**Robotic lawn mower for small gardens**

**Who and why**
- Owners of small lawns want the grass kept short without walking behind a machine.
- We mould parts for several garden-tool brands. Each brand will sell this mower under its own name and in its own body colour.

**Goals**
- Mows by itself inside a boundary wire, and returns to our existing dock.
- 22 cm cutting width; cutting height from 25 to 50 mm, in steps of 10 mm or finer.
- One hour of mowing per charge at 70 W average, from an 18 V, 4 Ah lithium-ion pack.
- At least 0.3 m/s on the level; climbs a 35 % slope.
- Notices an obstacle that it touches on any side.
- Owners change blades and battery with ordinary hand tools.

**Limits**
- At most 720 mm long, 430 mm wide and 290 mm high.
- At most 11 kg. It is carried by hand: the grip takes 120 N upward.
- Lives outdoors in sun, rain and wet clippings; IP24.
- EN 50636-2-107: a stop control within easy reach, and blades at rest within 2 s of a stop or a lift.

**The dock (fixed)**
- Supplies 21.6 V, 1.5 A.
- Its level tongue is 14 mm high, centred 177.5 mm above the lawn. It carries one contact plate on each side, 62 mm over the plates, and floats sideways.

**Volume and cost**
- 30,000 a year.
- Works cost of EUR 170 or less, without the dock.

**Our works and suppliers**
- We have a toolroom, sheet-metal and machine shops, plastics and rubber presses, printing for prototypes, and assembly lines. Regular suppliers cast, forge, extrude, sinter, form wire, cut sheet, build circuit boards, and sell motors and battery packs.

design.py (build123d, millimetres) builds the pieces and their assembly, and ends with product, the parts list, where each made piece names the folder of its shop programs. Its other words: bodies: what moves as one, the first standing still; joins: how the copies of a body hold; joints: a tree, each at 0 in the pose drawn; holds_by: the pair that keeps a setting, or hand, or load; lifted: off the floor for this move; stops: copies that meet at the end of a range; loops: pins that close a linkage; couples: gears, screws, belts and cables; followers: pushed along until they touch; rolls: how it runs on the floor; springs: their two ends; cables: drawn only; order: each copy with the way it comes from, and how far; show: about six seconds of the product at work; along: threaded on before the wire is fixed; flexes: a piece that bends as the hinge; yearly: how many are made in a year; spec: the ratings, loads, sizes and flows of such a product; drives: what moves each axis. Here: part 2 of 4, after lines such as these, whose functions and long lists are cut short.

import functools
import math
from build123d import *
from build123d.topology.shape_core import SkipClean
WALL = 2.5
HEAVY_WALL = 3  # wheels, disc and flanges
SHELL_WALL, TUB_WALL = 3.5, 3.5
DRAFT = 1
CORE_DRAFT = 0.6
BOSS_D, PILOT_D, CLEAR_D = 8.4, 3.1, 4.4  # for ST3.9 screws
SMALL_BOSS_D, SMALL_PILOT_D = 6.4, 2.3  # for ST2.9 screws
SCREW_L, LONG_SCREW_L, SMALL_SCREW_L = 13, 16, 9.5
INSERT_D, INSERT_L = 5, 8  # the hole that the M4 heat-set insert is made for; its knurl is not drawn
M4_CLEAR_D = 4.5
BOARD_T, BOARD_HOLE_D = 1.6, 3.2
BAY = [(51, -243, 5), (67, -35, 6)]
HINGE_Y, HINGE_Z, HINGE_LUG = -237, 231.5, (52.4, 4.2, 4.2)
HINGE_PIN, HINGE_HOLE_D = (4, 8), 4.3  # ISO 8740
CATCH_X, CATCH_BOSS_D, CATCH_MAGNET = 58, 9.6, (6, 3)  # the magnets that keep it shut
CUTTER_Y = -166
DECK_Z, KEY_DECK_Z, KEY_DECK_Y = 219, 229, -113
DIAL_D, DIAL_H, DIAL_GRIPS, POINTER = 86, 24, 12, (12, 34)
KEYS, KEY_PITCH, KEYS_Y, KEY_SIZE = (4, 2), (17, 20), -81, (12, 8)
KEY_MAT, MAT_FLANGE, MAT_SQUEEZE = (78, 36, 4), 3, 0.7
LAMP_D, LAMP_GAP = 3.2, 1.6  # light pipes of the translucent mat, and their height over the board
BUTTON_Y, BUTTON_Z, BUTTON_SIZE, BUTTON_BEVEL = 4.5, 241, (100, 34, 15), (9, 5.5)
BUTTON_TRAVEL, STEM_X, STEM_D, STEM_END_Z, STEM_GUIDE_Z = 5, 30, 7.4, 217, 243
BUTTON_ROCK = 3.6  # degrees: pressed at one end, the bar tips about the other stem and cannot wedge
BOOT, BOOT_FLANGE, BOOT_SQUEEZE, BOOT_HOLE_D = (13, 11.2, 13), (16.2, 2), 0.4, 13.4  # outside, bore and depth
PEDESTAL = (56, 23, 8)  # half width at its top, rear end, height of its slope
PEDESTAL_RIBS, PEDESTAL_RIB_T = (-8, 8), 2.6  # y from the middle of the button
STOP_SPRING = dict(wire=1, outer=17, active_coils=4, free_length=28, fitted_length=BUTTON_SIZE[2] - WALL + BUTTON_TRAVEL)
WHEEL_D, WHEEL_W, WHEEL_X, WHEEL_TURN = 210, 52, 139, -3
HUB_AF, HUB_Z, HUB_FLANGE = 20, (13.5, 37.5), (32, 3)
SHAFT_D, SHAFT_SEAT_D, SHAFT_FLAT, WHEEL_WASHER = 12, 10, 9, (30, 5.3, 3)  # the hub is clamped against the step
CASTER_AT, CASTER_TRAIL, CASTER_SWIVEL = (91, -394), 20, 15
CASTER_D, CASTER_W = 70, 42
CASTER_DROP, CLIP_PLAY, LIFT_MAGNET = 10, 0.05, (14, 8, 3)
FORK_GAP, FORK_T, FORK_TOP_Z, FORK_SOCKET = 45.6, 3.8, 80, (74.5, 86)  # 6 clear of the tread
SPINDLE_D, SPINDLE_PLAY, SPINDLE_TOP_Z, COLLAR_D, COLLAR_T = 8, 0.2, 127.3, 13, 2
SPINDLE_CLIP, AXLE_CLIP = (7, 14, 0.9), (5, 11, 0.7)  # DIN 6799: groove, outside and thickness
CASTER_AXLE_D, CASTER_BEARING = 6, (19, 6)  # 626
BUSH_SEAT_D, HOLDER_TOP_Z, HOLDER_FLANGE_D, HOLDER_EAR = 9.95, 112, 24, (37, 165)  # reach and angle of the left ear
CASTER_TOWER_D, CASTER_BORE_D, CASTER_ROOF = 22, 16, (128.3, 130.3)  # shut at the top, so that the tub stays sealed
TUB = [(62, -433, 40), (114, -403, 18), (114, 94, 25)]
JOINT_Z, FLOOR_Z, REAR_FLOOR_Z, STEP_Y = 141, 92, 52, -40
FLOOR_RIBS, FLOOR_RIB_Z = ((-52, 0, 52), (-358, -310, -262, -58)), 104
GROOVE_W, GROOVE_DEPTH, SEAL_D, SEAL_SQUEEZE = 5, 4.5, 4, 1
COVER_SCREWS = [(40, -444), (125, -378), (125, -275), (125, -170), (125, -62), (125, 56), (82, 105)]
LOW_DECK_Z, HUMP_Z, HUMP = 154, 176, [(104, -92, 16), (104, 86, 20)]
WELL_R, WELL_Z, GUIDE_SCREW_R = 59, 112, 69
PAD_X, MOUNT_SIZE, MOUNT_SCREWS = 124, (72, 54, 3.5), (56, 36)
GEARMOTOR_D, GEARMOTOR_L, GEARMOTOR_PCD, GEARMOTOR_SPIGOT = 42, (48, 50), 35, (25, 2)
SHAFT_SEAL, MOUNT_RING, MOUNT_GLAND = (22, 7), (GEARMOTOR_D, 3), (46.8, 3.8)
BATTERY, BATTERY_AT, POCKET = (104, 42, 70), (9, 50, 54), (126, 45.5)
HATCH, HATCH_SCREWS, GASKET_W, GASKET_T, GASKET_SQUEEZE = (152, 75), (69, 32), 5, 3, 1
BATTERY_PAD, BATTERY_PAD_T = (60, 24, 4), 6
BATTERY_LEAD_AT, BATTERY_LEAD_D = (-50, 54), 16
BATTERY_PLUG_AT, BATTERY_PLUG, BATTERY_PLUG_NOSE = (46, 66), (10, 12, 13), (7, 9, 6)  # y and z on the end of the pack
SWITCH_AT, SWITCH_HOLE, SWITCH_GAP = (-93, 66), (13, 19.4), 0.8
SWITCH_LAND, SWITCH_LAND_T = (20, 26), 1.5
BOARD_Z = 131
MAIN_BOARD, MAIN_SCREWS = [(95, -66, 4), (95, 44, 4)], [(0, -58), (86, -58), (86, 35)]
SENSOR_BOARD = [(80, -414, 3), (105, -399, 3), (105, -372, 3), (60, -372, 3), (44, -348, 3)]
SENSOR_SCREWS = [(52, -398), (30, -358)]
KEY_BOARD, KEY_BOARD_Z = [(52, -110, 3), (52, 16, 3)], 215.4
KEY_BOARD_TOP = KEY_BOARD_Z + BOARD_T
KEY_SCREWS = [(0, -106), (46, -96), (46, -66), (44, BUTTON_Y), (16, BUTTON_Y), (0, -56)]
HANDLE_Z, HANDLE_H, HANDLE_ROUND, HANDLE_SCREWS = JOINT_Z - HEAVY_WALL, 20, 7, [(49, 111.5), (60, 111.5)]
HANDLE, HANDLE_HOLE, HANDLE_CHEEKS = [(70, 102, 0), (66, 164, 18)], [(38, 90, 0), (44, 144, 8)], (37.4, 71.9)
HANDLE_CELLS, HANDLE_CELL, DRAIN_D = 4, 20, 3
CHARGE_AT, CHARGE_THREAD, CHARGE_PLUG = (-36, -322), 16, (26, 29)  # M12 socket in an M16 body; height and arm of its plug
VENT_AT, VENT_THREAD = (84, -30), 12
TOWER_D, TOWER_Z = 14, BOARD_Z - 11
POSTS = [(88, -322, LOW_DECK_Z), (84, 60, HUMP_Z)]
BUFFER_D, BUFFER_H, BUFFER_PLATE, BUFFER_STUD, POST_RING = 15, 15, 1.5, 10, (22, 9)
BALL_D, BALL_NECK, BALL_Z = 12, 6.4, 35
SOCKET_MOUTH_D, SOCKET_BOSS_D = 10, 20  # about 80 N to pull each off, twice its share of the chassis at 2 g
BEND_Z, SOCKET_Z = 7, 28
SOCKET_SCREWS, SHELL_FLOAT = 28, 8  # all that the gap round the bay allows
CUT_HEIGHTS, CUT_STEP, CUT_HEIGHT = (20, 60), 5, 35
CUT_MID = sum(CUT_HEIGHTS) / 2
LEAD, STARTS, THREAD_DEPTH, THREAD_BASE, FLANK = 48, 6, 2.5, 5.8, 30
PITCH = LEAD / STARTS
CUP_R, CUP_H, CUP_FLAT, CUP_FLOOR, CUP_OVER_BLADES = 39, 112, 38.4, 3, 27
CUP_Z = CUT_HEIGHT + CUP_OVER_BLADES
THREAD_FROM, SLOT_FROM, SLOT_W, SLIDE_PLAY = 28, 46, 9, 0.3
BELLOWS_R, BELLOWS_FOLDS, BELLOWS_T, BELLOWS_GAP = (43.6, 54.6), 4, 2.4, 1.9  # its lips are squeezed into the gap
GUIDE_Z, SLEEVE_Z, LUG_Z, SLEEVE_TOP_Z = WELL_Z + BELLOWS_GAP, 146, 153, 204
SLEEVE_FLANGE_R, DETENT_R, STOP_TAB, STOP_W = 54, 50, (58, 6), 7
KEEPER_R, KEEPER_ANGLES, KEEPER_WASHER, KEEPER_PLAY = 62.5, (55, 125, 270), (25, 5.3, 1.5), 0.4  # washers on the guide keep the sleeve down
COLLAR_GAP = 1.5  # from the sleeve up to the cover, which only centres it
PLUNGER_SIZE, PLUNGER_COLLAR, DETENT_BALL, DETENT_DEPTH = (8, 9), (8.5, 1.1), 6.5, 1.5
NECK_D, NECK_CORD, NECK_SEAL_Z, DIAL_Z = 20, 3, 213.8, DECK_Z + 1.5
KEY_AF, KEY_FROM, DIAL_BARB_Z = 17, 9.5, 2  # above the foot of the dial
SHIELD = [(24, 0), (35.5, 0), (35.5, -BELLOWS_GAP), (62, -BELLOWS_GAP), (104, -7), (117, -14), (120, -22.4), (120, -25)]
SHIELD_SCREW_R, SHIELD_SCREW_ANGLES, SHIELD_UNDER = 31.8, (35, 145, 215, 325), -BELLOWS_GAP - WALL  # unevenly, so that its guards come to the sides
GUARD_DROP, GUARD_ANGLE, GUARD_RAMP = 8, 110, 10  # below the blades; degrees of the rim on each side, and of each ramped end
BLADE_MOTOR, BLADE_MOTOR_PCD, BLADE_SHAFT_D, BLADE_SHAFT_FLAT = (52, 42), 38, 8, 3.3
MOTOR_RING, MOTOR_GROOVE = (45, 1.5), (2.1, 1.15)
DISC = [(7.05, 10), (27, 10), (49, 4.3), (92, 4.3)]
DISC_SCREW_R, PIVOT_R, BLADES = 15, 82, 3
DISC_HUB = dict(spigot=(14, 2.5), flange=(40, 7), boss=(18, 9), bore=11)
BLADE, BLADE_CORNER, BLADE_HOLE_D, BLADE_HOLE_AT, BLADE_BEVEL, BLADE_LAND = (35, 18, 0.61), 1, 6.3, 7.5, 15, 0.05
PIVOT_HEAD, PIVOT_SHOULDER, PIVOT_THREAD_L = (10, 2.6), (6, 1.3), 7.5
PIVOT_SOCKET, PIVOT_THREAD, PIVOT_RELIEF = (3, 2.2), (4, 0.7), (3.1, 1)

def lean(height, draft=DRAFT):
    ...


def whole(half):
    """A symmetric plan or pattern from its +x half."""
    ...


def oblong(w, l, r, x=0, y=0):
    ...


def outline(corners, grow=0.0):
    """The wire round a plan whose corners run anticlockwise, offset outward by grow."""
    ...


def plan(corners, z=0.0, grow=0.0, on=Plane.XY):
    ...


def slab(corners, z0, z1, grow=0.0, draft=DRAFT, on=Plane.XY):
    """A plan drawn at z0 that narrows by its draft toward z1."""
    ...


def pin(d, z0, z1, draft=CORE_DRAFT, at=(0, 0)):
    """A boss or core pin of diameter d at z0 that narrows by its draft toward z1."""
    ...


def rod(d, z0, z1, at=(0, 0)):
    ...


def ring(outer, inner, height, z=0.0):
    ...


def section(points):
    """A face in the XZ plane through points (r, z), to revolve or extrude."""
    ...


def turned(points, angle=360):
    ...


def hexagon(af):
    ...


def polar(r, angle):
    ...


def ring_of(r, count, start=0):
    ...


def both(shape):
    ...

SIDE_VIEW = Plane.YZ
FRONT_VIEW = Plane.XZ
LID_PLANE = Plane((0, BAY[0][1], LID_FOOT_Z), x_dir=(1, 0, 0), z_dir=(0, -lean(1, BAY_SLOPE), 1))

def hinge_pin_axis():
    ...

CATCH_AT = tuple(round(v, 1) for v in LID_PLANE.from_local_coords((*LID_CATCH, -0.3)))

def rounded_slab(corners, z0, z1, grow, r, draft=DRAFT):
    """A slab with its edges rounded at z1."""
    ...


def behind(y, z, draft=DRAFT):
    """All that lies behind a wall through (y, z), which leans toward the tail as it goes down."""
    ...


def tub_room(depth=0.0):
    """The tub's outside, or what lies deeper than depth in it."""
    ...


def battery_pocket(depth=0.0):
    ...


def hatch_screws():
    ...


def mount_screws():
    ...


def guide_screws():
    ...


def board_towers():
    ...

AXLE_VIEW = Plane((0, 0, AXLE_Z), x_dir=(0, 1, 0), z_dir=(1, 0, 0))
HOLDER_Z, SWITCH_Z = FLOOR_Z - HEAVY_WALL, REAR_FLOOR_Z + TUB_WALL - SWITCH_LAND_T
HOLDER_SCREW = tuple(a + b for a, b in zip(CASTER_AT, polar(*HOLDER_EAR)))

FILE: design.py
def make_tub():
    floor, channel_z, wall_x = FLOOR_Z + TUB_WALL - 0.5, JOINT_Z - GROOVE_DEPTH - HEAVY_WALL, TUB[1][0] - 2
    with BuildPart() as tub:
        add([tub_room(), slab(whole(TUB), JOINT_Z, channel_z, GROOVE_W + WALL)])
        add(tub_room(TUB_WALL), mode=Mode.SUBTRACT)
        (along, across), nose = FLOOR_RIBS, TUB[0][1] + WALL
        add([slab(oblong(2.4, across[2] - nose, 0, x, (across[2] + nose) / 2), floor, FLOOR_RIB_Z, 0, CORE_DRAFT) for x in along])
        add([slab(oblong(2 * wall_x - 2, 2.4, 0, 0, y), floor, FLOOR_RIB_Z, 0, CORE_DRAFT) for y in across])
        # a bracket for each leg of the handle
        (left, right), y = HANDLE_CHEEKS, HANDLE_SCREWS[0][1]
        cheeks = [slab(oblong(2.4, 26, 0, x, y - 6.4), HANDLE_Z + 1, HANDLE_Z - 14, 0, CORE_DRAFT) for x in HANDLE_CHEEKS]
        add([side for p in (slab(oblong(right - left + 3, 18, 0.5, (left + right) / 2, y - 2), JOINT_Z, HANDLE_Z), *cheeks) for side in both(p)])
        add(slab(whole(TUB), JOINT_Z, JOINT_Z - GROOVE_DEPTH, GROOVE_W) - slab(whole(TUB), JOINT_Z, JOINT_Z - GROOVE_DEPTH, 0, -DRAFT), mode=Mode.SUBTRACT)
        # lugs for the cover
        lugs = [pin(BOSS_D, JOINT_Z, JOINT_Z - 14, at=at) for at in whole(COVER_SCREWS)]
        for x, y in whole(COVER_SCREWS):
            web = oblong(10, 2.4, 0, x - math.copysign(7.5, x), y) if abs(x) > TUB[1][0] else oblong(2.4, 10, 0, x, y - math.copysign(7.5, y))
            lugs.append(slab(web, channel_z + 1, JOINT_Z - 13))
        add(lugs)
        # pads for the gearmotors
        pad = [pin(GEARMOTOR_D + 11, wall_x, PAD_X), *(pin(BOSS_D, wall_x, PAD_X, at=at) for at in mount_screws())]
        pad += [Rot(0, 0, math.degrees(math.atan2(y, x))) * slab(oblong(8, 2.4, 0, math.hypot(x, y) - 5), wall_x, PAD_X - 1) for x, y in mount_screws()]
        add([side for p in pad for side in both(AXLE_VIEW * p)])
        bores = [pin(GEARMOTOR_D + 1.4, PAD_X, wall_x - 4), pin(MOUNT_GLAND[0], PAD_X, PAD_X - MOUNT_GLAND[1]), pin(MOUNT_GLAND[0] + 0.6, PAD_X, PAD_X - 0.7, 30), *(pin(PILOT_D, PAD_X, PAD_X - 11, at=at) for at in mount_screws())]
        add([side for p in bores for side in both(AXLE_VIEW * p)], mode=Mode.SUBTRACT)
        # well for the height unit, battery pocket, and towers for the casters and the boards
        well = [pin(2 * (WELL_R + HEAVY_WALL) + 0.8, floor, WELL_Z), *(pin(BOSS_D, floor, GUIDE_Z, at=at) for at in guide_screws())]
        well += [Rot(0, 0, 45 * k) * slab(oblong(38, 2.4, 0, WELL_R + 20), floor, WELL_Z - 6, 0, CORE_DRAFT) for k in (1, 3, 4, 5, 6, 7, 0)]
        add([Pos(0, CUTTER_Y) * p for p in well])
        x, y = CASTER_AT
        caster = [pin(CASTER_TOWER_D, floor, CASTER_ROOF[1], at=CASTER_AT), pin(BOSS_D, floor, FLOOR_Z + SCREW_L + 1, at=HOLDER_SCREW)]
        caster += [slab(rib, floor, WELL_Z - 4, 0, CORE_DRAFT) for rib in (oblong(2.4, 38, 0, x, y), oblong(36, 2.4, 0, x + 1.6, y))]
        towers = [p for x, y, z in board_towers() for p in (pin(TOWER_D, z + 1, TOWER_Z, at=(x, y)), pin(SMALL_BOSS_D, TOWER_Z - 1, BOARD_Z, at=(x, y)))]
        rest = slab(oblong(30, 2.4, 0, 0, MAIN_SCREWS[-1][1]), BATTERY_AT[2] + BATTERY[2] + 1, BOARD_Z)
        add([battery_pocket(HEAVY_WALL), rest, *(side for p in caster for side in both(p)), *towers, *(pin(BOSS_D, REAR_FLOOR_Z + 1, REAR_FLOOR_Z + 13, at=at) for at in hatch_screws())])
        holes = [pin(2 * WELL_R + 0.8, FLOOR_Z, WELL_Z + 1, at=(0, CUTTER_Y)), *(pin(PILOT_D, GUIDE_Z, floor + 1, at=(x, y + CUTTER_Y)) for x, y in guide_screws())]
        holes += [battery_pocket(), rod(BATTERY_LEAD_D, BOARD_Z - 10, BOARD_Z, BATTERY_LEAD_AT), *(pin(PILOT_D, REAR_FLOOR_Z, REAR_FLOOR_Z + 11, at=at) for at in hatch_screws())]
        holes += [p for x, y, z in board_towers() for p in (pin(TOWER_D - 2 * WALL, z, TOWER_Z - WALL, at=(x, y)), pin(SMALL_PILOT_D, BOARD_Z, TOWER_Z + 0.5, at=(x, y)))]
        holes += [*both(pin(CASTER_BORE_D, FLOOR_Z, CASTER_ROOF[0], at=CASTER_AT)), *both(pin(PILOT_D, FLOOR_Z, FLOOR_Z + SCREW_L - 1.5, at=HOLDER_SCREW))]
        holes += [slab(oblong(*SWITCH_LAND, 1.5, *SWITCH_AT), REAR_FLOOR_Z, SWITCH_Z, 0, 5), slab(oblong(*SWITCH_HOLE, 0.4, *SWITCH_AT), SWITCH_Z, SWITCH_Z + SWITCH_LAND_T, 0.02, CORE_DRAFT)]
        holes += [pin(PILOT_D, JOINT_Z, JOINT_Z - 14, at=at) for at in whole(COVER_SCREWS)] + [rod(CLEAR_D, HANDLE_Z, JOINT_Z, at) for at in whole(HANDLE_SCREWS)]
        add(holes, mode=Mode.SUBTRACT)
    return tub.part


def make_rim_seal():
    with BuildPart() as seal:
        path = Pos(0, 0, JOINT_Z - GROOVE_DEPTH + SEAL_D / 2) * outline(whole(TUB), GROOVE_W / 2)
        with BuildSketch(Plane(path @ 0, z_dir=path % 0)):
            Circle(SEAL_D / 2)
        sweep(path=path)
    return seal.part


TOWER = [BAY[0], (*BAY[1][:2], 0), (BAY[1][0], PEDESTAL[1], 8)]
PEDESTAL_Z = BUTTON_Z - BUTTON_TRAVEL


def cover_room(depth=0.0):
    """The cover's outside up to the bay's decks, or what lies deeper than depth in it."""
    foot = JOINT_Z - depth
    decks = [rounded_slab(whole(TUB), foot, LOW_DECK_Z - depth, -0.6 - depth, 5 - depth), rounded_slab(whole(HUMP), foot, HUMP_Z - depth, -depth, 7 - depth)]
    (half, rear, slope), front = PEDESTAL, BAY[1][1]
    top = PEDESTAL_Z - slope
    hump = Solid.make_loft([Pos(0, 0, z) * outline(whole([(x, front - WALL, 3), (x, y, 8)]), -depth) for x, y, z in ((BAY[1][0] - 1, rear - 0.3, top - 3 - 0.4 * depth), (BAY[1][0] - 1.1, rear - 0.4, top - 0.4 * depth), (half + 0.6 * depth, rear - 1.5, PEDESTAL_Z - depth))], ruled=True)
    tower = slab(whole(TOWER), PEDESTAL_Z, foot, -depth, -DRAFT)
    levels = [(-260, foot), (40, foot), (40, top - depth), (front + 2, top - depth), (front + 1.9, KEY_DECK_Z - depth), (KEY_DECK_Y + 3 + 0.7 * depth, KEY_DECK_Z - depth), (KEY_DECK_Y + 0.7 * depth, DECK_Z - depth), (-260, DECK_Z - depth)]
    ledge = slab(oblong(2 * sum(HINGE_LUG[:2]) + 1, 11.6, 1 + WALL, 0, HINGE_Y), DECK_Z - depth, foot, -depth, -DRAFT)
    return (tower & slab(levels, -80, 80, 0, 0, SIDE_VIEW)).fuse(hump, *decks, ledge)


def key_places():
    return [((i - (KEYS[0] - 1) / 2) * KEY_PITCH[0], KEYS_Y + (j - (KEYS[1] - 1) / 2) * KEY_PITCH[1]) for j in range(KEYS[1]) for i in range(KEYS[0])]


def lamp_places():
    """Between the rows of keys: power, charge, boundary wire and fault."""
    return [(x, KEYS_Y) for x, _ in key_places()[:KEYS[0]]]


def cut_angles():
    """The dial's angle from its middle, for each cutting height."""
    return [(CUT_MID - h) * 360 / LEAD for h in range(CUT_HEIGHTS[0], CUT_HEIGHTS[1] + 1, CUT_STEP)]


def stem_guide(at):
    """A bore that is close at its foot and opens out along the bar toward its top."""
    foot, top = STEM_D + 0.45, STEM_D + 1.05
    levels = ((STEM_END_Z, foot, foot), (STEM_GUIDE_Z, top + 2 * lean(STEM_GUIDE_Z - STEM_END_Z, BUTTON_ROCK), top))
    return Solid.make_loft([Pos(0, 0, z) * outline(oblong(w, l, l / 2 - 0.2, *at)) for z, w, l in levels], ruled=True)


def make_cover():
    (lug_x, lug_t, lug_r), flange, stems = HINGE_LUG, JOINT_Z + WALL, whole([(STEM_X, BUTTON_Y)])
    with BuildPart() as cover:
        add([cover_room(), slab(whole(TUB), JOINT_Z, flange, GROOVE_W + WALL), *(pin(BOSS_D + 2, JOINT_Z, flange, at=at) for at in whole(COVER_SCREWS))])
        # the coaming that the lid shuts on, its hinge lugs and the seats of its magnets
        coaming = slab(whole(BAY), PEDESTAL_Z + 2, DECK_Z - 1, -0.3, -DRAFT) - slab(whole(BAY), PEDESTAL_Z + 2, DECK_Z - 2, -2.3)
        add(coaming.split(LID_PLANE, Keep.BOTTOM) & behind(HINGE_Y + 11, DECK_Z, -DRAFT))
        lug = slab([(HINGE_Y - lug_r - 0.4, DECK_Z - 1, 0), (HINGE_Y + lug_r + 0.4, DECK_Z - 1, 0), (HINGE_Y + lug_r, HINGE_Z + lug_r, lug_r - 0.1), (HINGE_Y - lug_r, HINGE_Z + lug_r, lug_r - 0.1)], 40, 60, 0, 0, SIDE_VIEW)
        add(both(lug & slab(oblong(lug_t + 0.2, 30, 0, lug_x + lug_t / 2, HINGE_Y), DECK_Z - 1, HINGE_Z + 5, 0, CORE_DRAFT)))
        add(both(pin(CATCH_BOSS_D - 0.4, CATCH_AT[2], KEY_DECK_Z - 1, -CORE_DRAFT, CATCH_AT)))
        for y in PEDESTAL_RIBS:  # buttresses at the ends of the stop button
            inner, levels = BUTTON_SIZE[0] / 2 + 2.6, ((PEDESTAL_Z - PEDESTAL[2] - 1, BAY[1][0] - 0.4, 0.4), (BUTTON_Z, PEDESTAL[0] + 1, 0))
            add(both(Solid.make_loft([Pos(0, 0, z) * outline(oblong(x - inner, PEDESTAL_RIB_T, 0.8, (x + inner) / 2, BUTTON_Y + y), grow) for z, x, grow in levels], ruled=True)))
        add(cover_room(WALL), mode=Mode.SUBTRACT)
        tongue = JOINT_Z - GROOVE_DEPTH + SEAL_D - SEAL_SQUEEZE
        add(slab(whole(TUB), JOINT_Z, tongue, GROOVE_W / 2 + 1) - slab(whole(TUB), JOINT_Z, tongue, GROOVE_W / 2 - 1, -DRAFT))
        # rim under the stop button, guides for its stems, the dial's collar, seats for the posts, frame and bosses for the keypad
        rim = oblong(BUTTON_SIZE[0] - 2 * lean(BUTTON_Z - STEM_END_Z, BUTTON_ROCK), BUTTON_SIZE[1], 4, 0, BUTTON_Y)
        add(slab(rim, PEDESTAL_Z - 1, BUTTON_Z + 2, -3.4) - slab(rim, PEDESTAL_Z - 1, BUTTON_Z + 2, -5.2, -DRAFT))
        boot_z, mat = KEY_BOARD_TOP + BOOT_FLANGE[1] - BOOT_SQUEEZE, oblong(*KEY_MAT, 0, KEYS_Y)
        parts = [p for at in stems for p in (pin(STEM_D + 7, PEDESTAL_Z - 1, STEM_GUIDE_Z, at=at), pin(BOOT_FLANGE[0] - 0.2, PEDESTAL_Z - 1, boot_z, at=at), pin(BOOT[1] - 0.3, boot_z, STEM_END_Z, at=at))]
        parts += [slab(mat, KEY_BOARD_TOP + MAT_FLANGE - MAT_SQUEEZE, KEY_DECK_Z - 1, 1.3, -DRAFT) - slab(mat, KEY_BOARD_TOP + MAT_FLANGE - MAT_SQUEEZE, KEY_DECK_Z - 1, 0.1)]
        parts += [pin(NECK_D + 10, DECK_Z - 1, SLEEVE_TOP_Z + COLLAR_GAP, at=(0, CUTTER_Y))]
        seat = pin(POST_RING[0], -1, POST_RING[1]) - pin(POST_RING[0] - 4.6, 0, POST_RING[1], -DRAFT) - Rot(0, 0, 45) * slab(oblong(30, 2.4, 0), 0, POST_RING[1], 0, -DRAFT)  # slotted to drain
        parts += [Pos(at) * p for at in whole(POSTS) for p in (seat, pin(2 * INSERT_D, -1, -BUFFER_STUD - 3))]
        add(parts + [pin(SMALL_BOSS_D, (PEDESTAL_Z if y > BAY[1][1] else KEY_DECK_Z) - 1, KEY_BOARD_TOP, at=(x, y)) for x, y in whole(KEY_SCREWS)])
        holes = [stem_guide(at) for at in stems] + [rod(CLEAR_D, JOINT_Z, flange, at) for at in whole(COVER_SCREWS)]
        holes += [pin(NECK_D + 5.2, SLEEVE_TOP_Z, DECK_Z - WALL, at=(0, CUTTER_Y)), rod(NECK_D + 0.3, DECK_Z - 3, DECK_Z, (0, CUTTER_Y))]
        holes += [rod(CHARGE_THREAD + 0.2, LOW_DECK_Z - 3, LOW_DECK_Z, CHARGE_AT), rod(VENT_THREAD + 0.2, HUMP_Z - 3, HUMP_Z, VENT_AT)]
        holes += both(rod(CATCH_MAGNET[0] + 0.1, CATCH_AT[2] - CATCH_MAGNET[1], CATCH_AT[2], CATCH_AT) + pin(CATCH_MAGNET[0] - 1.4, CATCH_AT[2], KEY_DECK_Z, at=CATCH_AT))
        holes += [rod(INSERT_D, z - BUFFER_STUD - 1, z, (x, y)) for x, y, z in whole(POSTS)]
        holes += [pin(SMALL_PILOT_D, KEY_BOARD_TOP, KEY_DECK_Z - WALL if y < BAY[1][1] else PEDESTAL_Z - WALL, at=(x, y)) for x, y in whole(KEY_SCREWS)]
        holes += [slab(oblong(*KEY_SIZE, 3.5, *at), KEY_DECK_Z - 3, KEY_DECK_Z, 0.3, 0) for at in key_places()] + [rod(LAMP_D + 0.4, KEY_DECK_Z - 3, KEY_DECK_Z, at) for at in lamp_places()]
        holes += [Pos(0, CUTTER_Y) * Rot(0, 0, a) * slab(oblong(1.2, 5, 0, 0, -DIAL_D / 2 - 4), DECK_Z, DECK_Z - 0.5, 0, 0) for a in cut_angles()]  # the height scale
        add(holes + both(hinge_pin_axis() * rod(HINGE_PIN[0] - 0.02, lug_x - 1, lug_x + lug_t + 1)), mode=Mode.SUBTRACT)
    return cover.part


def make_keypad():
    mat, top = oblong(*KEY_MAT, 0, KEYS_Y), KEY_DECK_Z - WALL
    with BuildPart() as keypad:
        add([slab(mat, KEY_BOARD_TOP, top), slab(mat, KEY_BOARD_TOP, KEY_BOARD_TOP + MAT_FLANGE, MAT_FLANGE)])  # the cover's frame squeezes its flange onto the board
        add(slab(mat, KEY_BOARD_Z, top - 1.2, -1.8), mode=Mode.SUBTRACT)
        with Locations(*key_places()):
            add(rounded_slab(oblong(*KEY_SIZE, 3.5), top - 0.5, KEY_DECK_Z + 3, 0, 1))
            add(pin(4.5, top - 0.5, KEY_BOARD_TOP + 5.3, DRAFT))  # presses a 5 mm tactile switch
        with Locations(*lamp_places()):
            add([pin(LAMP_D, top - 0.5, z, DRAFT) for z in (KEY_DECK_Z, KEY_BOARD_TOP + LAMP_GAP)])
    return keypad.part


def make_stem_boot():
    """Shuts the guide of a stem from inside; its flange is squeezed between the guide and the keypad board."""
    (outside, bore, depth), (flange_d, flange_t) = BOOT, BOOT_FLANGE
    with BuildPart() as boot:
        revolve(section([(0, -depth), (outside / 2 - 0.6, -depth), (outside / 2 - 0.1, 0.5 - depth), (outside / 2, 0), (flange_d / 2, 0), (flange_d / 2, flange_t), (bore / 2, flange_t), (bore / 2 - 0.1, 0.9 - depth), (0, 0.9 - depth)]))
    return boot.part


def handle_bar(depth=0.0):
    """The handle's outside, rounded where the fingers bear, or what lies deeper than depth in it."""
    foot, front = HANDLE_Z - HANDLE_H + depth, HANDLE[0][1] + depth
    bar = (slab(whole(HANDLE), HANDLE_Z, foot, -depth) - slab(whole(HANDLE_HOLE), HANDLE_Z, foot, depth, -DRAFT)).solid()
    return bar.fillet(HANDLE_ROUND - depth, [e for e in bar.edges() if abs(e.center().Z - foot) < 1e-3 and e.center().Y > front + 1])


def make_handle():
    floor, bar_y, bar_w = HANDLE_Z - HANDLE_H + HEAVY_WALL, (HANDLE[1][1] + HANDLE_HOLE[1][1]) / 2, HANDLE[1][1] - HANDLE_HOLE[1][1]
    with BuildPart() as handle:
        add(handle_bar())
        add(handle_bar(HEAVY_WALL), mode=Mode.SUBTRACT)
        ribs = [slab(oblong(1.6, bar_w, 0, HANDLE_CELL * (k - HANDLE_CELLS / 2), bar_y), HANDLE_Z - 1, floor - 1, 0, -CORE_DRAFT) for k in range(HANDLE_CELLS + 1)]
        ribs += both(slab(oblong(HANDLE[0][0] - HANDLE_HOLE[0][0], 2.4, 0, (HANDLE[0][0] + HANDLE_HOLE[0][0]) / 2, HANDLE_SCREWS[0][1]), HANDLE_Z - 1, floor - 1, 0, -CORE_DRAFT))
        add(Compound(ribs) & handle_bar(HEAVY_WALL / 2))
        with Locations(*whole(HANDLE_SCREWS)):
            add(pin(BOSS_D - 0.6, HANDLE_Z, floor - 0.5, -CORE_DRAFT))
            add(pin(PILOT_D, HANDLE_Z, floor), mode=Mode.SUBTRACT)
        with Locations(*((HANDLE_CELL * (k - (HANDLE_CELLS - 1) / 2), bar_y) for k in range(HANDLE_CELLS)), *whole([(54, 130)])):
            add(pin(DRAIN_D, floor, floor - HEAVY_WALL), mode=Mode.SUBTRACT)
    return handle.part


HATCH_Z = REAR_FLOOR_Z - GASKET_T + GASKET_SQUEEZE
GASKET_INSIDE, GASKET_OUTSIDE = ((POCKET[0] + 2 * grow, POCKET[1] + 2 * grow, 4 + grow) for grow in (0.5, 0.5 + GASKET_W))


def make_battery_hatch():
    plate = oblong(*HATCH, 7, 0, BATTERY_AT[1])
    with BuildPart() as hatch:
        add(rounded_slab(plate, REAR_FLOOR_Z, HATCH_Z - WALL, 0, 1.5))
        add(slab(oblong(*POCKET, 4, 0, BATTERY_AT[1]), HATCH_Z, REAR_FLOOR_Z, GASKET_W + 1, 0), mode=Mode.SUBTRACT)  # the gasket's seat
        rim, stop_x = oblong(*POCKET, 4, 0, BATTERY_AT[1]), BATTERY_AT[0] - BATTERY[0] / 2 - 1.4
        add(slab(rim, HATCH_Z - 1, BATTERY_AT[2] - 0.6, -0.5) - slab(rim, HATCH_Z - 1, BATTERY_AT[2] - 0.6, -2.6, -DRAFT))  # stiffens it, and holds the gasket
        add([slab(oblong(2.2, POCKET[1] - 2, 0, x, BATTERY_AT[1]), HATCH_Z - 1, BATTERY_AT[2] + z) for x, z in ((stop_x, 5), (-stop_x, -0.6))])  # the taller rib stops the pack
        add([pin(CLEAR_D + 0.1, HATCH_Z - WALL, REAR_FLOOR_Z, at=at) for at in hatch_screws()], mode=Mode.SUBTRACT)
    return hatch.part


def make_hatch_gasket():
    with BuildPart() as gasket:
        with BuildSketch():
            RectangleRounded(*GASKET_OUTSIDE)
            RectangleRounded(*GASKET_INSIDE, mode=Mode.SUBTRACT)
        extrude(amount=GASKET_T)
    return gasket.part


def make_battery_pad():
    with BuildPart() as pad:
        with BuildSketch():
            RectangleRounded(*BATTERY_PAD)
        extrude(amount=BATTERY_PAD_T)
    return pad.part


SEAL_SEAT_Z = MOUNT_SIZE[2] + 1.5


def make_motor_mount():
    (w, l, t), (seal_d, seal_w) = MOUNT_SIZE, SHAFT_SEAL
    with BuildPart() as mount:
        add(slab(oblong(w, l, 8), 0, t + 3))
        add(slab(oblong(w, l, 8), t, t + 3, -2.2, -DRAFT), mode=Mode.SUBTRACT)
        add([slab(oblong(w - 3, 2.2, 0), t, t + 2.8), slab(oblong(2.2, l - 3, 0), t, t + 2.8), pin(seal_d + 5, t, SEAL_SEAT_Z + seal_w + 0.3)])
        revolve(section([(0, 0), (GEARMOTOR_SPIGOT[0] / 2 + 0.1, 0), (GEARMOTOR_SPIGOT[0] / 2 + 0.05, GEARMOTOR_SPIGOT[1] + 0.2), (SHAFT_D / 2 + 1, GEARMOTOR_SPIGOT[1] + 0.2), (SHAFT_D / 2 + 1, SEAL_SEAT_Z), (seal_d / 2, SEAL_SEAT_Z),
                         (seal_d / 2, SEAL_SEAT_Z + seal_w - 0.5), (seal_d / 2 + 0.4, SEAL_SEAT_Z + seal_w + 0.3), (0, SEAL_SEAT_Z + seal_w + 0.3)]), mode=Mode.SUBTRACT)
        with Locations(*ring_of(GEARMOTOR_PCD / 2, 4, 45), *mount_screws()):
            add(pin(M4_CLEAR_D + 0.1, t, 0), mode=Mode.SUBTRACT)
    return mount.part


def make_post_head():
    """A ball that screws onto the upper stud of a rubber buffer, drawn from its centre."""
    foot, neck = BUFFER_H - BALL_Z, -math.sqrt(BALL_D ** 2 - BALL_NECK ** 2) / 2
    with BuildPart() as head:
        Sphere(BALL_D / 2)
        revolve(section([(0, 0), (BALL_NECK / 2, 0), (BALL_NECK / 2, neck - 2.5), (BALL_D / 2, foot + INSERT_L), (BALL_D / 2, foot), (0, foot)]))
        add([pin(4.6, BALL_D / 2, neck - 2, 3), rod(INSERT_D, foot, foot + INSERT_L + 1), pin(CLEAR_D, foot, foot + BUFFER_STUD + 0.7)], mode=Mode.SUBTRACT)
    return head.part


def make_post_socket():
    """Snaps over the ball; its bell meets the post's seat at the end of the shell's travel."""
    bell, ball, foot, mouth = POST_RING[0] / 2 + SHELL_FLOAT, BALL_Z - SOCKET_Z, 4 - SOCKET_Z, SOCKET_MOUTH_D / 2
    with BuildPart() as socket:
        add(slab(oblong(2 * SOCKET_SCREWS + 11, 13, 6), HEAVY_WALL, 0))
        revolve(section([(0, HEAVY_WALL), (bell + 3, HEAVY_WALL), (bell + 2.6, foot), (bell, foot), (bell - 0.4, 0), (0, 0)]))
        add(pin(SOCKET_BOSS_D, 0, ball + BALL_D / 2 - 1, DRAFT))
        with Locations((0, 0, ball)):
            Sphere(BALL_D / 2 + 0.1, mode=Mode.SUBTRACT)
        revolve(section([(0, 0), (mouth + 1.4, 0), (mouth, 2.4), (mouth, ball), (0, ball)]), mode=Mode.SUBTRACT)
        with GridLocations(2 * SOCKET_SCREWS, 0, 2, 1):
            add(rod(CLEAR_D, 0, HEAVY_WALL), mode=Mode.SUBTRACT)
    return socket.part


def make_stop_spring():
    with BuildPart() as spring:
        with BuildSketch():
            Circle(STOP_SPRING["outer"] / 2)
            Circle(STOP_SPRING["outer"] / 2 - STOP_SPRING["wire"], mode=Mode.SUBTRACT)
        extrude(amount=STOP_SPRING["fitted_length"])
    return spring.part


def board(half, screws, holes=()):
    with BuildPart() as bare:
        extrude(plan(whole(half)), amount=BOARD_T)
        add([rod(d, 0, BOARD_T, (x, y)) for x, y, d in (*holes, *((*at, BOARD_HOLE_D) for at in whole(screws)))], mode=Mode.SUBTRACT)
    return bare.part


def make_main_board():
    return board(MAIN_BOARD, MAIN_SCREWS)


def make_sensor_board():
    return board(SENSOR_BOARD, SENSOR_SCREWS)


BOOT_HOLES = whole([(STEM_X, BUTTON_Y, BOOT_HOLE_D)])


def make_keypad_board():
    return board(KEY_BOARD, KEY_SCREWS, BOOT_HOLES)


# ---------------------------------------------------------------- casters
def make_caster_fork():
    inner, axle_z, r = FORK_GAP / 2, CASTER_D / 2, 8
    with BuildPart() as fork:
        with BuildSketch(SIDE_VIEW):
            Polygon((CASTER_TRAIL - r + 0.6, axle_z - 3), (CASTER_TRAIL + r, axle_z), (CASTER_TRAIL + r + 1, FORK_TOP_Z), (-13, FORK_TOP_Z), (-12.8, FORK_TOP_Z - 9), align=None)
            with Locations((CASTER_TRAIL, axle_z)):
                Circle(r)
        extrude(amount=inner + 6, both=True)
        add(slab(oblong(2 * (inner + FORK_T), 60, 0, 0, 8), FORK_TOP_Z, axle_z - r, 0, CORE_DRAFT), mode=Mode.INTERSECT)
        add(slab(oblong(FORK_GAP, 70, 0, 0, 8), axle_z - r, FORK_TOP_Z - FORK_T, 0, CORE_DRAFT), mode=Mode.SUBTRACT)
        add([pin(15.4, FORK_TOP_Z - 1, z) for z in FORK_SOCKET])  # socket and ribs
        add([slab(oblong(2 * inner + 2, 2.6, 0), FORK_TOP_Z - 1, z) for z in (FORK_SOCKET[0] + 1, FORK_SOCKET[1] - 2)])
        add([*(pin(SPINDLE_D - 0.1, FORK_TOP_Z, z, -CORE_DRAFT) for z in FORK_SOCKET), Pos(0, CASTER_TRAIL, axle_z) * (SIDE_VIEW * rod(CASTER_AXLE_D + 0.1, -40, 40))], mode=Mode.SUBTRACT)
    return fork.part


def make_caster_half():
    (seat_d, seat_w), r, w = CASTER_BEARING, CASTER_D / 2, CASTER_W / 2
    hub = seat_d / 2 + WALL
    with BuildPart() as half:
        with BuildSketch(Plane.XZ):
            with BuildLine():
                Line((r, 0), (r - 0.5, 11))
                ThreePointArc((r - 0.5, 11), (r - 3.5, 17.8), (r - 10, w - 0.5))
                bead = [(seat_d / 2 + 0.1, w + 1), (seat_d / 2 - 0.4, w + 0.45), (seat_d / 2 - 0.4, w + 0.25), (seat_d / 2, w + 0.02)]  # snaps over the bearing
                Polyline((r - 10, w - 0.5), (hub, w - 0.5), (hub - 0.5, w + 1), *bead, (seat_d / 2 - 0.045, w - seat_w), (seat_d / 2 - 1.4, w - seat_w), (seat_d / 2 - 1.4, w - seat_w - 2), (seat_d / 2 - 0.6, w - seat_w - 2),
                         (seat_d / 2 - 0.4, 0), (hub - 0.4, 0), (hub, w - 3), (r - 10, w - 3))
                ThreePointArc((r - 10, w - 3), (r - 5.2, 16), (r - 3, 11))
                Polyline((r - 3, 11), (r - WALL, 0), (r, 0))
            make_face()
        revolve()
        with PolarLocations(19, 2):  # two pins and two sockets locate the other half
            add([pin(4.2, w - 2, 0), pin(3, 0, -3)])
        with PolarLocations(19, 2, 90):
            add(pin(6.6, w - 2, 0))
            add(pin(3.1, 0, w - 3), mode=Mode.SUBTRACT)
    return half.part


def make_caster_holder():
    """Carries the spindle's bushes, and goes into the tub's blind tower from below with the whole caster. Its ear lies along +x."""
    reach, r, half = HOLDER_EAR[0], BUSH_SEAT_D / 2, (HOLDER_TOP_Z - HOLDER_Z) / 2
    with BuildPart() as holder:
        add([pin(HOLDER_FLANGE_D, FLOOR_Z, HOLDER_Z, DRAFT), slab(oblong(reach + 6, 12, 4, reach / 2 + 3), FLOOR_Z, HOLDER_Z)])
        add(pin(CASTER_BORE_D - 0.15, FLOOR_Z, HOLDER_TOP_Z))
        for end, way in ((HOLDER_Z, 1), (HOLDER_TOP_Z, -1)):  # a seat with its lead-in at each end
            seat = [(0, 0), (r + 0.3, 0), (r, 0.6), (r, 8.4), (r - 0.3, 9.3), (r - 0.4, half), (0, half)]
            revolve(section([(x, end + way * z) for x, z in seat]), mode=Mode.SUBTRACT)
        add(pin(CLEAR_D + 0.1, HOLDER_Z, FLOOR_Z, at=(reach, 0)), mode=Mode.SUBTRACT)
    return holder.part


CLIP_Z = HOLDER_TOP_Z + 1 + CASTER_DROP
AXLE_GRIP = FORK_GAP / 2 + FORK_T - 0.2


def spindle_blank():
    """The spindle's outline (r, z) as it is headed, without its groove and the knurl on its foot."""
    r, journal, (foot, collar), rim = SPINDLE_D / 2, (SPINDLE_D - SPINDLE_PLAY) / 2, FORK_SOCKET, COLLAR_D / 2
    return [(0, foot), (r - 0.5, foot), (r, foot + 1), (r, collar), (rim - 0.3, collar), (rim, collar + 0.3), (rim, collar + COLLAR_T - 0.3), (rim - 0.3, collar + COLLAR_T), (journal, collar + COLLAR_T),
            (journal, SPINDLE_TOP_Z - 0.5), (journal - 0.5, SPINDLE_TOP_Z), (0, SPINDLE_TOP_Z)]


def clip_groove(clip, z):
    d, _, t = clip
    return turned([(d / 2, z), (d, z), (d, z + t + CLIP_PLAY), (d / 2, z + t + CLIP_PLAY)])


def make_caster_spindle():
    with BuildPart() as spindle:
        revolve(section(spindle_blank()))
        add(clip_groove(SPINDLE_CLIP, CLIP_Z), mode=Mode.SUBTRACT)
    return spindle.part


def axle_blank():
    """The axle's outline (r, z) as it is headed, without its groove."""
    r, end = CASTER_AXLE_D / 2 - 0.01, AXLE_GRIP
    return [(0, -end - 1.8), (4.5, -end - 1.8), (5, -end - 1.3), (5, -end), (r, -end), (r, end + 1.9), (r - 0.4, end + 2.3), (0, end + 2.3)]


def make_caster_axle():
    with BuildPart() as axle:
        revolve(section(axle_blank()))
        add(clip_groove(AXLE_CLIP, AXLE_GRIP), mode=Mode.SUBTRACT)
    return axle.part


# ---------------------------------------------------------------- height unit
def helical(points, angle):
    """A section (r, z) swept through angle along the height thread, centred on +x."""
    rise = LEAD * angle / 360
    path = Edge.make_helix(LEAD, rise, CUP_R)
    return Pos(0, 0, -rise / 2) * Rot(0, 0, -angle / 2) * Solid.sweep(section(points), path, is_frenet=True)


def thread_half_width(r):
    return THREAD_BASE / 2 - (r - CUP_R) * math.tan(math.radians(FLANK))


def flats(across, z0, z1, draft=0):
    """The two flats that key the cup and clear its mould's parting; each is drafted toward +x and -x."""
    edge = across - lean(70)
    return slab([(0, -across), (70, -edge), (70, edge), (0, across), (-70, edge), (-70, -edge)], z0, z1, 0, draft)


def shield_screws():
    return [polar(SHIELD_SCREW_R, angle) for angle in SHIELD_SCREW_ANGLES]


def cup_bore(z0=CUP_FLOOR):
    return pin(2 * (CUP_R - 2.3), CUP_H, z0, 0.55)

def make_motor_cup():
    root, crest = CUP_R - 0.5, CUP_R + THREAD_DEPTH
    phase = (LUG_Z - CUT_MID - CUP_OVER_BLADES - PITCH / 2) % PITCH
    turn = helical([(root, -thread_half_width(root)), (crest, -thread_half_width(crest)), (crest, thread_half_width(crest)), (root, thread_half_width(root))], 168)
    levels = [phase + PITCH * k for k in range(math.ceil(THREAD_FROM / PITCH), math.ceil(CUP_H / PITCH) + 1)]
    with BuildPart() as cup:
        add(rod(2 * CUP_R, 0, CUP_H))
        add([Pos(0, 0, z) * Rot(0, 0, side) * turn for z in levels for side in (0, 180)])
        add(flats(CUP_FLAT, 0, CUP_H), mode=Mode.INTERSECT)
        add(cup_bore().cut(*(pin(BOSS_D + 0.2, CUP_FLOOR, 13, at=at) for at in shield_screws())), mode=Mode.SUBTRACT)
        add(slab(oblong(12, SLOT_W, 0, CUP_R), SLOT_FROM, CUP_H, 0, -CORE_DRAFT), mode=Mode.SUBTRACT)  # the motor's lead stays still in this slot
        add(pin(DISC_HUB["boss"][0] + 6.4, 0, -2.5, DRAFT))  # labyrinth round the hub
        add(ring(MOTOR_RING[0] + 2 * MOTOR_GROOVE[0] - 0.2, MOTOR_RING[0] - 0.2, MOTOR_GROOVE[1], CUP_FLOOR - MOTOR_GROOVE[1]), mode=Mode.SUBTRACT)  # O-ring round the motor's screws
        add([rod(20.1, -3, CUP_FLOOR), *(rod(M4_CLEAR_D, 0, CUP_FLOOR, at) for at in ring_of(BLADE_MOTOR_PCD / 2, 4)), *(pin(PILOT_D, 0, 11, at=at) for at in shield_screws())], mode=Mode.SUBTRACT)
    return cup.part


def guide_bore(grow, z0, z1, draft):
    return pin(2 * (CUP_R + THREAD_DEPTH + SLIDE_PLAY + grow), z0, z1, draft) & Rot(0, 0, 90) * flats(CUP_FLAT + SLIDE_PLAY + grow, z0, z1, draft)


PLUNGER_SEAT_Z, DETENT_Z = SLEEVE_Z - SLIDE_PLAY - PLUNGER_COLLAR[1], SLEEVE_Z + DETENT_DEPTH - DETENT_BALL / 2
KEEPER_Z, KEEPERS = SLEEVE_Z + HEAVY_WALL + KEEPER_PLAY, [polar(KEEPER_R, angle) for angle in KEEPER_ANGLES]


def make_cup_guide():
    flange, tab_w, end, stop_r = GUIDE_Z + HEAVY_WALL, STOP_TAB[1], max(cut_angles()), SLEEVE_FLANGE_R + 1 + STOP_W / 2
    with BuildPart() as guide:
        add([pin(2 * (WELL_R + 5), GUIDE_Z, flange), guide_bore(HEAVY_WALL + 0.5, GUIDE_Z, SLEEVE_Z, CORE_DRAFT)])
        with PolarLocations(0, 4, 45):
            add(slab(oblong(22, 12, 5.5, GUIDE_SCREW_R - 5), GUIDE_Z, flange))
            add(slab(oblong(12, 2.4, 0, CUP_R + 10), flange - 1, SLEEVE_Z, 0, CORE_DRAFT))
        for side in (1, -1):  # buttressed stops for the sleeve's tab
            with Locations(Rot(0, 0, side * end - 90)):
                add(slab(oblong(STOP_W, 2.6, 0, stop_r, side * (tab_w / 2 + 1.35)), SLEEVE_Z + HEAVY_WALL, flange - 1, 0, -CORE_DRAFT))
                add(slab(oblong(14, 2, 0, CUP_R + 11, side * (tab_w / 2 + 1.35)), SLEEVE_Z - 1, flange - 1, 0, -CORE_DRAFT))
                add(slab(oblong(2.2, 14, 0, stop_r, side * (tab_w / 2 + 8)), SLEEVE_Z + HEAVY_WALL, flange - 1, 0, -CORE_DRAFT))
        with Locations(*KEEPERS):
            add([pin(BOSS_D + 2, GUIDE_Z, flange), pin(BOSS_D - 0.8, KEEPER_Z, flange - 1, -CORE_DRAFT)])
            add(pin(PILOT_D, KEEPER_Z, flange), mode=Mode.SUBTRACT)
        add(pin(PLUNGER_SIZE[0] + 5, flange - 1, PLUNGER_SEAT_Z, at=(0, -DETENT_R)))
        holes = [guide_bore(0, SLEEVE_Z, GUIDE_Z, -CORE_DRAFT), pin(PLUNGER_SIZE[0] + 0.03, PLUNGER_SEAT_Z, flange, at=(0, -DETENT_R)), slab(oblong(SLOT_W, 14, 0, 0, CUP_R + 4), SLEEVE_Z - 10, SLEEVE_Z, 0, -DRAFT)]
        add(holes + [rod(CLEAR_D, GUIDE_Z, flange, at) for at in guide_screws()], mode=Mode.SUBTRACT)
    return guide.part


LUG_ANGLE, SLEEVE_R = 40, CUP_R + THREAD_DEPTH + 0.9


def sleeve_window(outer=0.0):
    """The room over a lug, through which the mould forms it."""
    wedge = [(0, 0), polar(60, -LUG_ANGLE / 2 - 0.5), polar(60, LUG_ANGLE / 2 + 0.5)]
    wall = turned([(30.5, SLEEVE_Z), (SLEEVE_R + 0.05 + outer, SLEEVE_Z), (SLEEVE_R + 0.6 + outer, SLEEVE_TOP_Z), (29.8, SLEEVE_TOP_Z)])
    return wall & slab(wedge, SLEEVE_Z, SLEEVE_TOP_Z, 0, -CORE_DRAFT)


def make_height_sleeve():
    tip, root, top, shoulder = CUP_R + SLIDE_PLAY, SLEEVE_R - 0.5, SLEEVE_TOP_Z, NECK_SEAL_Z - NECK_CORD / 2 - 0.3
    a, b = (PITCH / 2 - thread_half_width(r) - 0.25 for r in (tip, root))
    stem_top, key_z, neck, catch = DIAL_Z + DIAL_H - 2.8, DIAL_Z + KEY_FROM, NECK_D / 2 - 0.03, DIAL_Z + DIAL_BARB_Z
    groove = [(neck, catch - 1.6), (neck - 0.4, catch - 0.6), (neck - 0.4, catch + 0.5), (neck, catch + 0.9)]  # for the dial's fingers
    with BuildPart() as sleeve:
        revolve(section([(SLEEVE_R, SLEEVE_Z), (SLEEVE_FLANGE_R, SLEEVE_Z), (SLEEVE_FLANGE_R - 0.1, SLEEVE_Z + 3), (SLEEVE_R + 2.6, SLEEVE_Z + 3), (SLEEVE_R + 2.05, top), (NECK_D / 2 + 2.3, top), (NECK_D / 2 + 2.2, shoulder),
                         (NECK_D / 2 + 0.06, shoulder), *groove, (neck - 0.04, key_z - 1.3), (neck - 0.3, key_z - 0.3), (0, key_z - 0.3), (0, top - 3), (SLEEVE_R - 0.6, top - 3)]))
        add(slab(hexagon(KEY_AF), key_z - 1.5, stem_top, 0, CORE_DRAFT))
        chamfer(sleeve.edges().group_by(Axis.Z)[-1], 0.6)
        revolve(section([(0, top - 3), (9.4, top - 3), (9.2, shoulder - 2.6), (7.4, shoulder - 2.6), (7.2, key_z - 2.8), (6.3, key_z - 2), (6.1, stem_top - WALL), (0, stem_top - WALL)]), mode=Mode.SUBTRACT)
        add(slab(oblong(STOP_TAB[1], 12, 0, 0, 6 - STOP_TAB[0]), SLEEVE_Z, SLEEVE_Z + 3))
        with PolarLocations(0, STARTS, 90):
            add(sleeve_window(), mode=Mode.SUBTRACT)
            add(Pos(0, 0, LUG_Z) * helical([(tip, -a), (root, -b), (SLEEVE_R + 1.2, -b), (SLEEVE_R + 1.2, b), (root, b), (tip, a)], LUG_ANGLE))
        with Locations(*((*polar(DETENT_R, -90 - angle), DETENT_Z) for angle in cut_angles())):
            Sphere(DETENT_BALL / 2 + 0.03, rotation=(0, 90, 0), mode=Mode.SUBTRACT)  # one dimple for each height, with a 45 degree flank
            add(pin(DETENT_BALL - 0.6, SLEEVE_Z - DETENT_Z, SLEEVE_Z - DETENT_Z + 1, 45), mode=Mode.SUBTRACT)
    return sleeve.part


def bellows_line():
    """The inner crests and troughs (r, z), from the cup's foot up to the well."""
    step = (WELL_Z - CUP_Z - 2) / (2 * BELLOWS_FOLDS - 1)
    return [(BELLOWS_R[k % 2], 2 + step * k) for k in range(2 * BELLOWS_FOLDS)]


def make_bellows():
    inner, foot, top = bellows_line(), SHIELD[2][1], WELL_Z - CUP_Z
    outer = [(r + BELLOWS_T, z) for r, z in inner]
    bead = [(WELL_R + 0.9, top), (WELL_R + 1.3, top + BELLOWS_GAP - BELLOWS_T), (WELL_R + 2.1, top + BELLOWS_GAP - BELLOWS_T), (WELL_R + 2.5, top)]
    flange = [*bead, (WELL_R + 4.5, top), (WELL_R + 4.5, top + BELLOWS_GAP), (BELLOWS_R[1], top + BELLOWS_GAP)]
    lip = [(BELLOWS_R[0], foot + BELLOWS_T), (SHIELD[1][0] + 0.2, foot + BELLOWS_T), (SHIELD[1][0] + 0.2, foot), (BELLOWS_R[0] + BELLOWS_T, foot)]
    with BuildPart() as bellows:
        revolve(section(outer + flange + inner[::-1] + lip))
    return bellows.part


def side_guard():
    """A stretch of the shield's rim, centred on +x, that reaches below the blades and keeps fingers and stones from passing sideways."""
    (r, rim), foot = SHIELD[-1], -CUP_OVER_BLADES - GUARD_DROP
    draft = lean(rim - foot)
    wall = turned([(r - WALL, rim), (r - WALL + draft, foot), (r - draft, foot), (r, rim)])
    start, end = (polar(r, GUARD_ANGLE / 2 - k * GUARD_RAMP)[1] for k in (0, 1))
    return wall & slab(whole([(end, foot), (start, rim)]), 0, 2 * r, 0, 0, SIDE_VIEW)


def make_shield():
    under = [(SHIELD[-1][0] - WALL, SHIELD[-1][1]), (117.3, -22.8), (114.8, -15.5), (103.2, -9.4), (61.8, SHIELD_UNDER), (SHIELD[0][0], SHIELD_UNDER)]
    with BuildPart() as shield:
        revolve(section(SHIELD + under))
        with PolarLocations(0, 12, 15):
            add(slab([(63, -BELLOWS_GAP - 1), (112, -12.4), (104, -5.5), (63, -BELLOWS_GAP)], -1, 1, 0, 0, FRONT_VIEW))
        with PolarLocations(0, 2, 90):
            add(side_guard())
        with Locations(*shield_screws()):
            add(rod(CLEAR_D, SHIELD_UNDER, 0), mode=Mode.SUBTRACT)
    return shield.part


# ---------------------------------------------------------------- cutter
DISC_UNDER = PIVOT_SHOULDER[1]


def make_disc():
    with BuildPart() as disc:
        revolve(section(DISC + [(r + 0.3 * (k == 0) - 0.4 * (k in (1, 2)), z - HEAVY_WALL) for k, (r, z) in enumerate(DISC[::-1])]))
        with PolarLocations(PIVOT_R, BLADES):
            add(pin(10.6, DISC_UNDER + 1, DISC_UNDER + INSERT_L + 2))
            add(slab(oblong(36, 2.2, 0, -21), DISC_UNDER + 2.8, DISC_UNDER + 7))
            add(rod(INSERT_D, DISC_UNDER, DISC_UNDER + INSERT_L + 2), mode=Mode.SUBTRACT)
        with PolarLocations(DISC_SCREW_R, BLADES, 60):
            add(rod(M4_CLEAR_D, 0, DISC[0][1]), mode=Mode.SUBTRACT)
    return disc.part


SET_SCREW_Z, HUB_FILLET, HUB_CHAMFER, HUB_BORE_D = DISC_HUB["flange"][1] + 4, 1, 0.4, BLADE_SHAFT_D + 0.02


def make_disc_hub():
    (spigot_d, spigot_l), (flange_d, flange_t), (boss_d, boss_l), bore = DISC_HUB.values()
    top = flange_t + boss_l
    with BuildPart() as hub:
        with BuildSketch(Plane.XZ):
            Polygon((M4_CLEAR_D / 2, -spigot_l), (spigot_d / 2, -spigot_l), (spigot_d / 2, 0), (flange_d / 2, 0), (flange_d / 2, flange_t), (boss_d / 2, flange_t), (boss_d / 2, top),
                    (HUB_BORE_D / 2, top), (HUB_BORE_D / 2, top - bore), (M4_CLEAR_D / 2, top - bore), align=None)
        revolve()
        fillet([e for e in hub.edges().filter_by(GeomType.CIRCLE) if (round(2 * e.radius), round(e.arc_center.Z, 1)) == (boss_d, flange_t)], HUB_FILLET)
        rims = hub.edges().filter_by(GeomType.CIRCLE)
        chamfer([e for e in rims if (round(2 * e.radius), round(e.arc_center.Z, 1)) in ((spigot_d, -spigot_l), (flange_d, 0), (flange_d, flange_t), (boss_d, top), (BLADE_SHAFT_D, top))], HUB_CHAMFER)
        with PolarLocations(DISC_SCREW_R, BLADES, 60):
            add(rod(4, 0, flange_t), mode=Mode.SUBTRACT)  # M4
        add(Pos(0, 0, SET_SCREW_Z) * (SIDE_VIEW * rod(4, 0, boss_d)), mode=Mode.SUBTRACT)  # M4 set screw on the shaft's flat
    return hub.part


def make_blade():
    (l, w, t), land = BLADE, BLADE_LAND
    bevel = (t - land) / math.tan(math.radians(BLADE_BEVEL))
    with BuildPart() as blade:
        with BuildSketch():
            with Locations((l / 2 - BLADE_HOLE_AT, 0)):
                RectangleRounded(l, w, BLADE_CORNER)
            Circle(BLADE_HOLE_D / 2, mode=Mode.SUBTRACT)
        extrude(amount=t)
        with BuildSketch(SIDE_VIEW):
            Polygon((-w / 2, 0), (w / 2, 0), (w / 2, land), (w / 2 - bevel, t), (bevel - w / 2, t), (-w / 2, land), align=None)
        extrude(amount=l, both=True, mode=Mode.INTERSECT)  # both edges are ground, so that it can be turned over
    return blade.part


def blade_screw_blank():
    """The screw's outline (r, z) as it is headed, before its thread is rolled."""
    thread_d = PIVOT_THREAD[0] - 0.65 * PIVOT_THREAD[1]
    (head_d, head_t), (shoulder_d, shoulder_l), end = PIVOT_HEAD, PIVOT_SHOULDER, PIVOT_SHOULDER[1] + PIVOT_THREAD_L
    return [(0, -head_t), (head_d / 2 - 1, -head_t), (head_d / 2, 1 - head_t), (head_d / 2, 0), (shoulder_d / 2, 0), (shoulder_d / 2, shoulder_l), (thread_d / 2, shoulder_l), (thread_d / 2, end), (0, end)]


def make_blade_screw():
    shoulder, (relief_d, relief_l) = PIVOT_SHOULDER[1], PIVOT_RELIEF
    with BuildPart() as screw:
        revolve(section(blade_screw_blank()))
        add(rod(PIVOT_THREAD[0], shoulder, shoulder + PIVOT_THREAD_L))  # M4
        add(rod(PIVOT_SHOULDER[0], shoulder, shoulder + relief_l) - rod(relief_d, shoulder, shoulder + relief_l), mode=Mode.SUBTRACT)
        extrude(plan(hexagon(PIVOT_SOCKET[0]), -PIVOT_HEAD[1]), amount=PIVOT_SOCKET[1], mode=Mode.SUBTRACT)
    return screw.part


# ---------------------------------------------------------------- bought parts
def make_tapping_screw(d=3.9, length=SCREW_L):
    head, high = 0.95 * d, 0.83 * d
    with BuildPart() as screw:
        revolve(section([(0, -length), (0.1 * d, -length), (d / 2, 0.8 * d - length), (d / 2, 0), (head, 0), (head, 0.57 * high), (0.66 * head, high), (0, high)]))
        with BuildSketch(Plane.XY.offset(high)):
            Rectangle(d, d / 4)
            Rectangle(d / 4, d)
        extrude(amount=-0.55 * high, mode=Mode.SUBTRACT)
    return screw.part


def make_button_screw(d=4, length=10):
    head, high = {4: (7.6, 2.2), 5: (9.5, 2.75)}[d]  # ISO 7380
    with BuildPart() as screw:
        revolve(section([(0, -length), (d / 2 - 0.45, -length), (d / 2, 0.5 - length), (d / 2, 0), (head / 2, 0), (head / 2, 0.15 * high), (0.45 * head, 0.4 * high), (0.22 * head, high), (0, high)]))
        extrude(plan(hexagon({4: 2.5, 5: 3}[d]), high), amount=-0.6 * high, mode=Mode.SUBTRACT)
    return screw.part


def make_set_screw():
    with BuildPart() as screw:
        revolve(section([(0, -5), (1.55, -5), (2, -4.52), (2, 0), (0, 0)]))
        extrude(plan(hexagon(2)), amount=-1.95, mode=Mode.SUBTRACT)
    return screw.part


def make_hinge_pin():
    with BuildPart() as dowel:
        add(rod(HINGE_PIN[0], 0, HINGE_PIN[1]))
        chamfer(dowel.edges().filter_by(GeomType.CIRCLE), 0.3)
    return dowel.part


def make_o_ring(bore, cord):
    with BuildPart() as seal:
        Torus((bore + cord) / 2, cord / 2)
    return seal.part


def make_e_clip(groove, outside, thickness):
    with BuildPart() as clip:
        with BuildSketch():
            Circle(outside / 2)
            Circle(groove / 2, mode=Mode.SUBTRACT)
            with Locations((outside / 2, 0)):
                Rectangle(outside, 0.85 * groove, mode=Mode.SUBTRACT)
        extrude(amount=thickness)
    return clip.part


def make_bearing_outer():
    d, w = CASTER_BEARING
    with BuildPart() as outer:
        revolve(section([(d / 2, 0), (d / 2, w), (d / 2 - 1.6, w), (d / 2 - 1.6, w - 0.3), (5.2, w - 0.3), (5.2, 0.3), (d / 2 - 1.6, 0.3), (d / 2 - 1.6, 0)]))
    return outer.part


def make_bush():
    with BuildPart() as bush:
        revolve(section([(4, 1), (7.5, 1), (7.5, 0), (5, 0), (5, -8.2), (4.6, -9), (4, -9)]))
    return bush.part


def make_shaft_seal():
    (d, w), r = SHAFT_SEAL, SHAFT_D / 2
    with BuildPart() as seal:
        revolve(section([(r, 0), (d / 2, 0), (d / 2, w), (d / 2 - 1.3, w), (d / 2 - 1.3, 1.5), (r + 1.8, 1.5), (r + 1.8, w - 1), (r + 0.6, w - 1), (r, w - 2), (r + 0.6, 1.5), (r, 0.8)]))
    return seal.part


def make_gearmotor_case():
    (gear, can), (spigot_d, spigot_l), r = GEARMOTOR_L, GEARMOTOR_SPIGOT, GEARMOTOR_D / 2
    with BuildPart() as case:
        revolve(section([(SHAFT_D / 2 + 0.05, spigot_l), (spigot_d / 2, spigot_l), (spigot_d / 2, 0), (r, 0), (r, -12), (r - 0.4, -12.3), (r, -12.6), (r, -gear), (r - 0.8, -gear), (r - 0.8, -gear - 2), (r - 0.2, -gear - 2),
                         (r - 0.2, 8 - gear - can), (r - 1, 8 - gear - can), (r - 1, 2 - gear - can), (r - 3, -gear - can), (5, -gear - can), (4, -gear - can - 3), (0, -gear - can - 3), (0, -16), (SHAFT_D / 2 + 0.05, -16)]))
        with PolarLocations(GEARMOTOR_PCD / 2, 4, 45):
            add(rod(4, 0, -9), mode=Mode.SUBTRACT)
    return case.part


DRIVE_SHAFT_END = HUB_Z[1] - 1


def make_gearmotor_shaft():
    with BuildPart() as shaft:
        add([rod(SHAFT_D, PAD_X - WHEEL_X - 15.9, HUB_Z[0]), rod(SHAFT_SEAT_D, HUB_Z[0], DRIVE_SHAFT_END)])
        chamfer(shaft.edges().group_by(Axis.Z)[-1], 0.6)
        add(slab(oblong(6, SHAFT_D, 0, SHAFT_FLAT - SHAFT_SEAT_D / 2 + 3), HUB_Z[0], HUB_Z[1], 0, 0), mode=Mode.SUBTRACT)
        add(rod(5, DRIVE_SHAFT_END - 17, DRIVE_SHAFT_END), mode=Mode.SUBTRACT)  # M5
    return shaft.part


def make_blade_motor_case():
    (d, l), shaft = BLADE_MOTOR, BLADE_SHAFT_D / 2 + 0.05
    with BuildPart() as case:
        revolve(section([(shaft, -2), (10, -2), (10, 0), (d / 2, 0), (d / 2, 9), (d / 2 - 0.5, 9), (d / 2 - 0.5, l - 8), (d / 2, l - 8), (d / 2, l - 3), (d / 2 - 3, l - 1), (8, l - 1), (7, l), (0, l), (0, 20), (shaft, 20)]))
        with PolarLocations(BLADE_MOTOR_PCD / 2, 4):
            add(rod(4, 0, 9), mode=Mode.SUBTRACT)
    return case.part


HUB_SEAT_Z = DISC[0][1] + DISC_HUB["flange"][1] + DISC_HUB["boss"][1] - DISC_HUB["bore"]


def make_blade_motor_shaft():
    with BuildPart() as shaft:
        add(rod(BLADE_SHAFT_D, HUB_SEAT_Z, CUP_OVER_BLADES + CUP_FLOOR + 19.9))
        add(slab(oblong(2, BLADE_SHAFT_D, 0, BLADE_SHAFT_FLAT + 1), HUB_SEAT_Z, HUB_SEAT_Z + 10, 0, 0), mode=Mode.SUBTRACT)
        add(rod(4, HUB_SEAT_Z, HUB_SEAT_Z + 9), mode=Mode.SUBTRACT)  # M4
    return shaft.part


BATTERY_END = Plane((BATTERY_AT[0] - BATTERY[0] / 2, *BATTERY_PLUG_AT), x_dir=(0, 1, 0), z_dir=(1, 0, 0))


def plug_nose():
    w, l, depth = BATTERY_PLUG_NOSE
    return slab(oblong(w, l, 1), 0, depth, 0, 0)
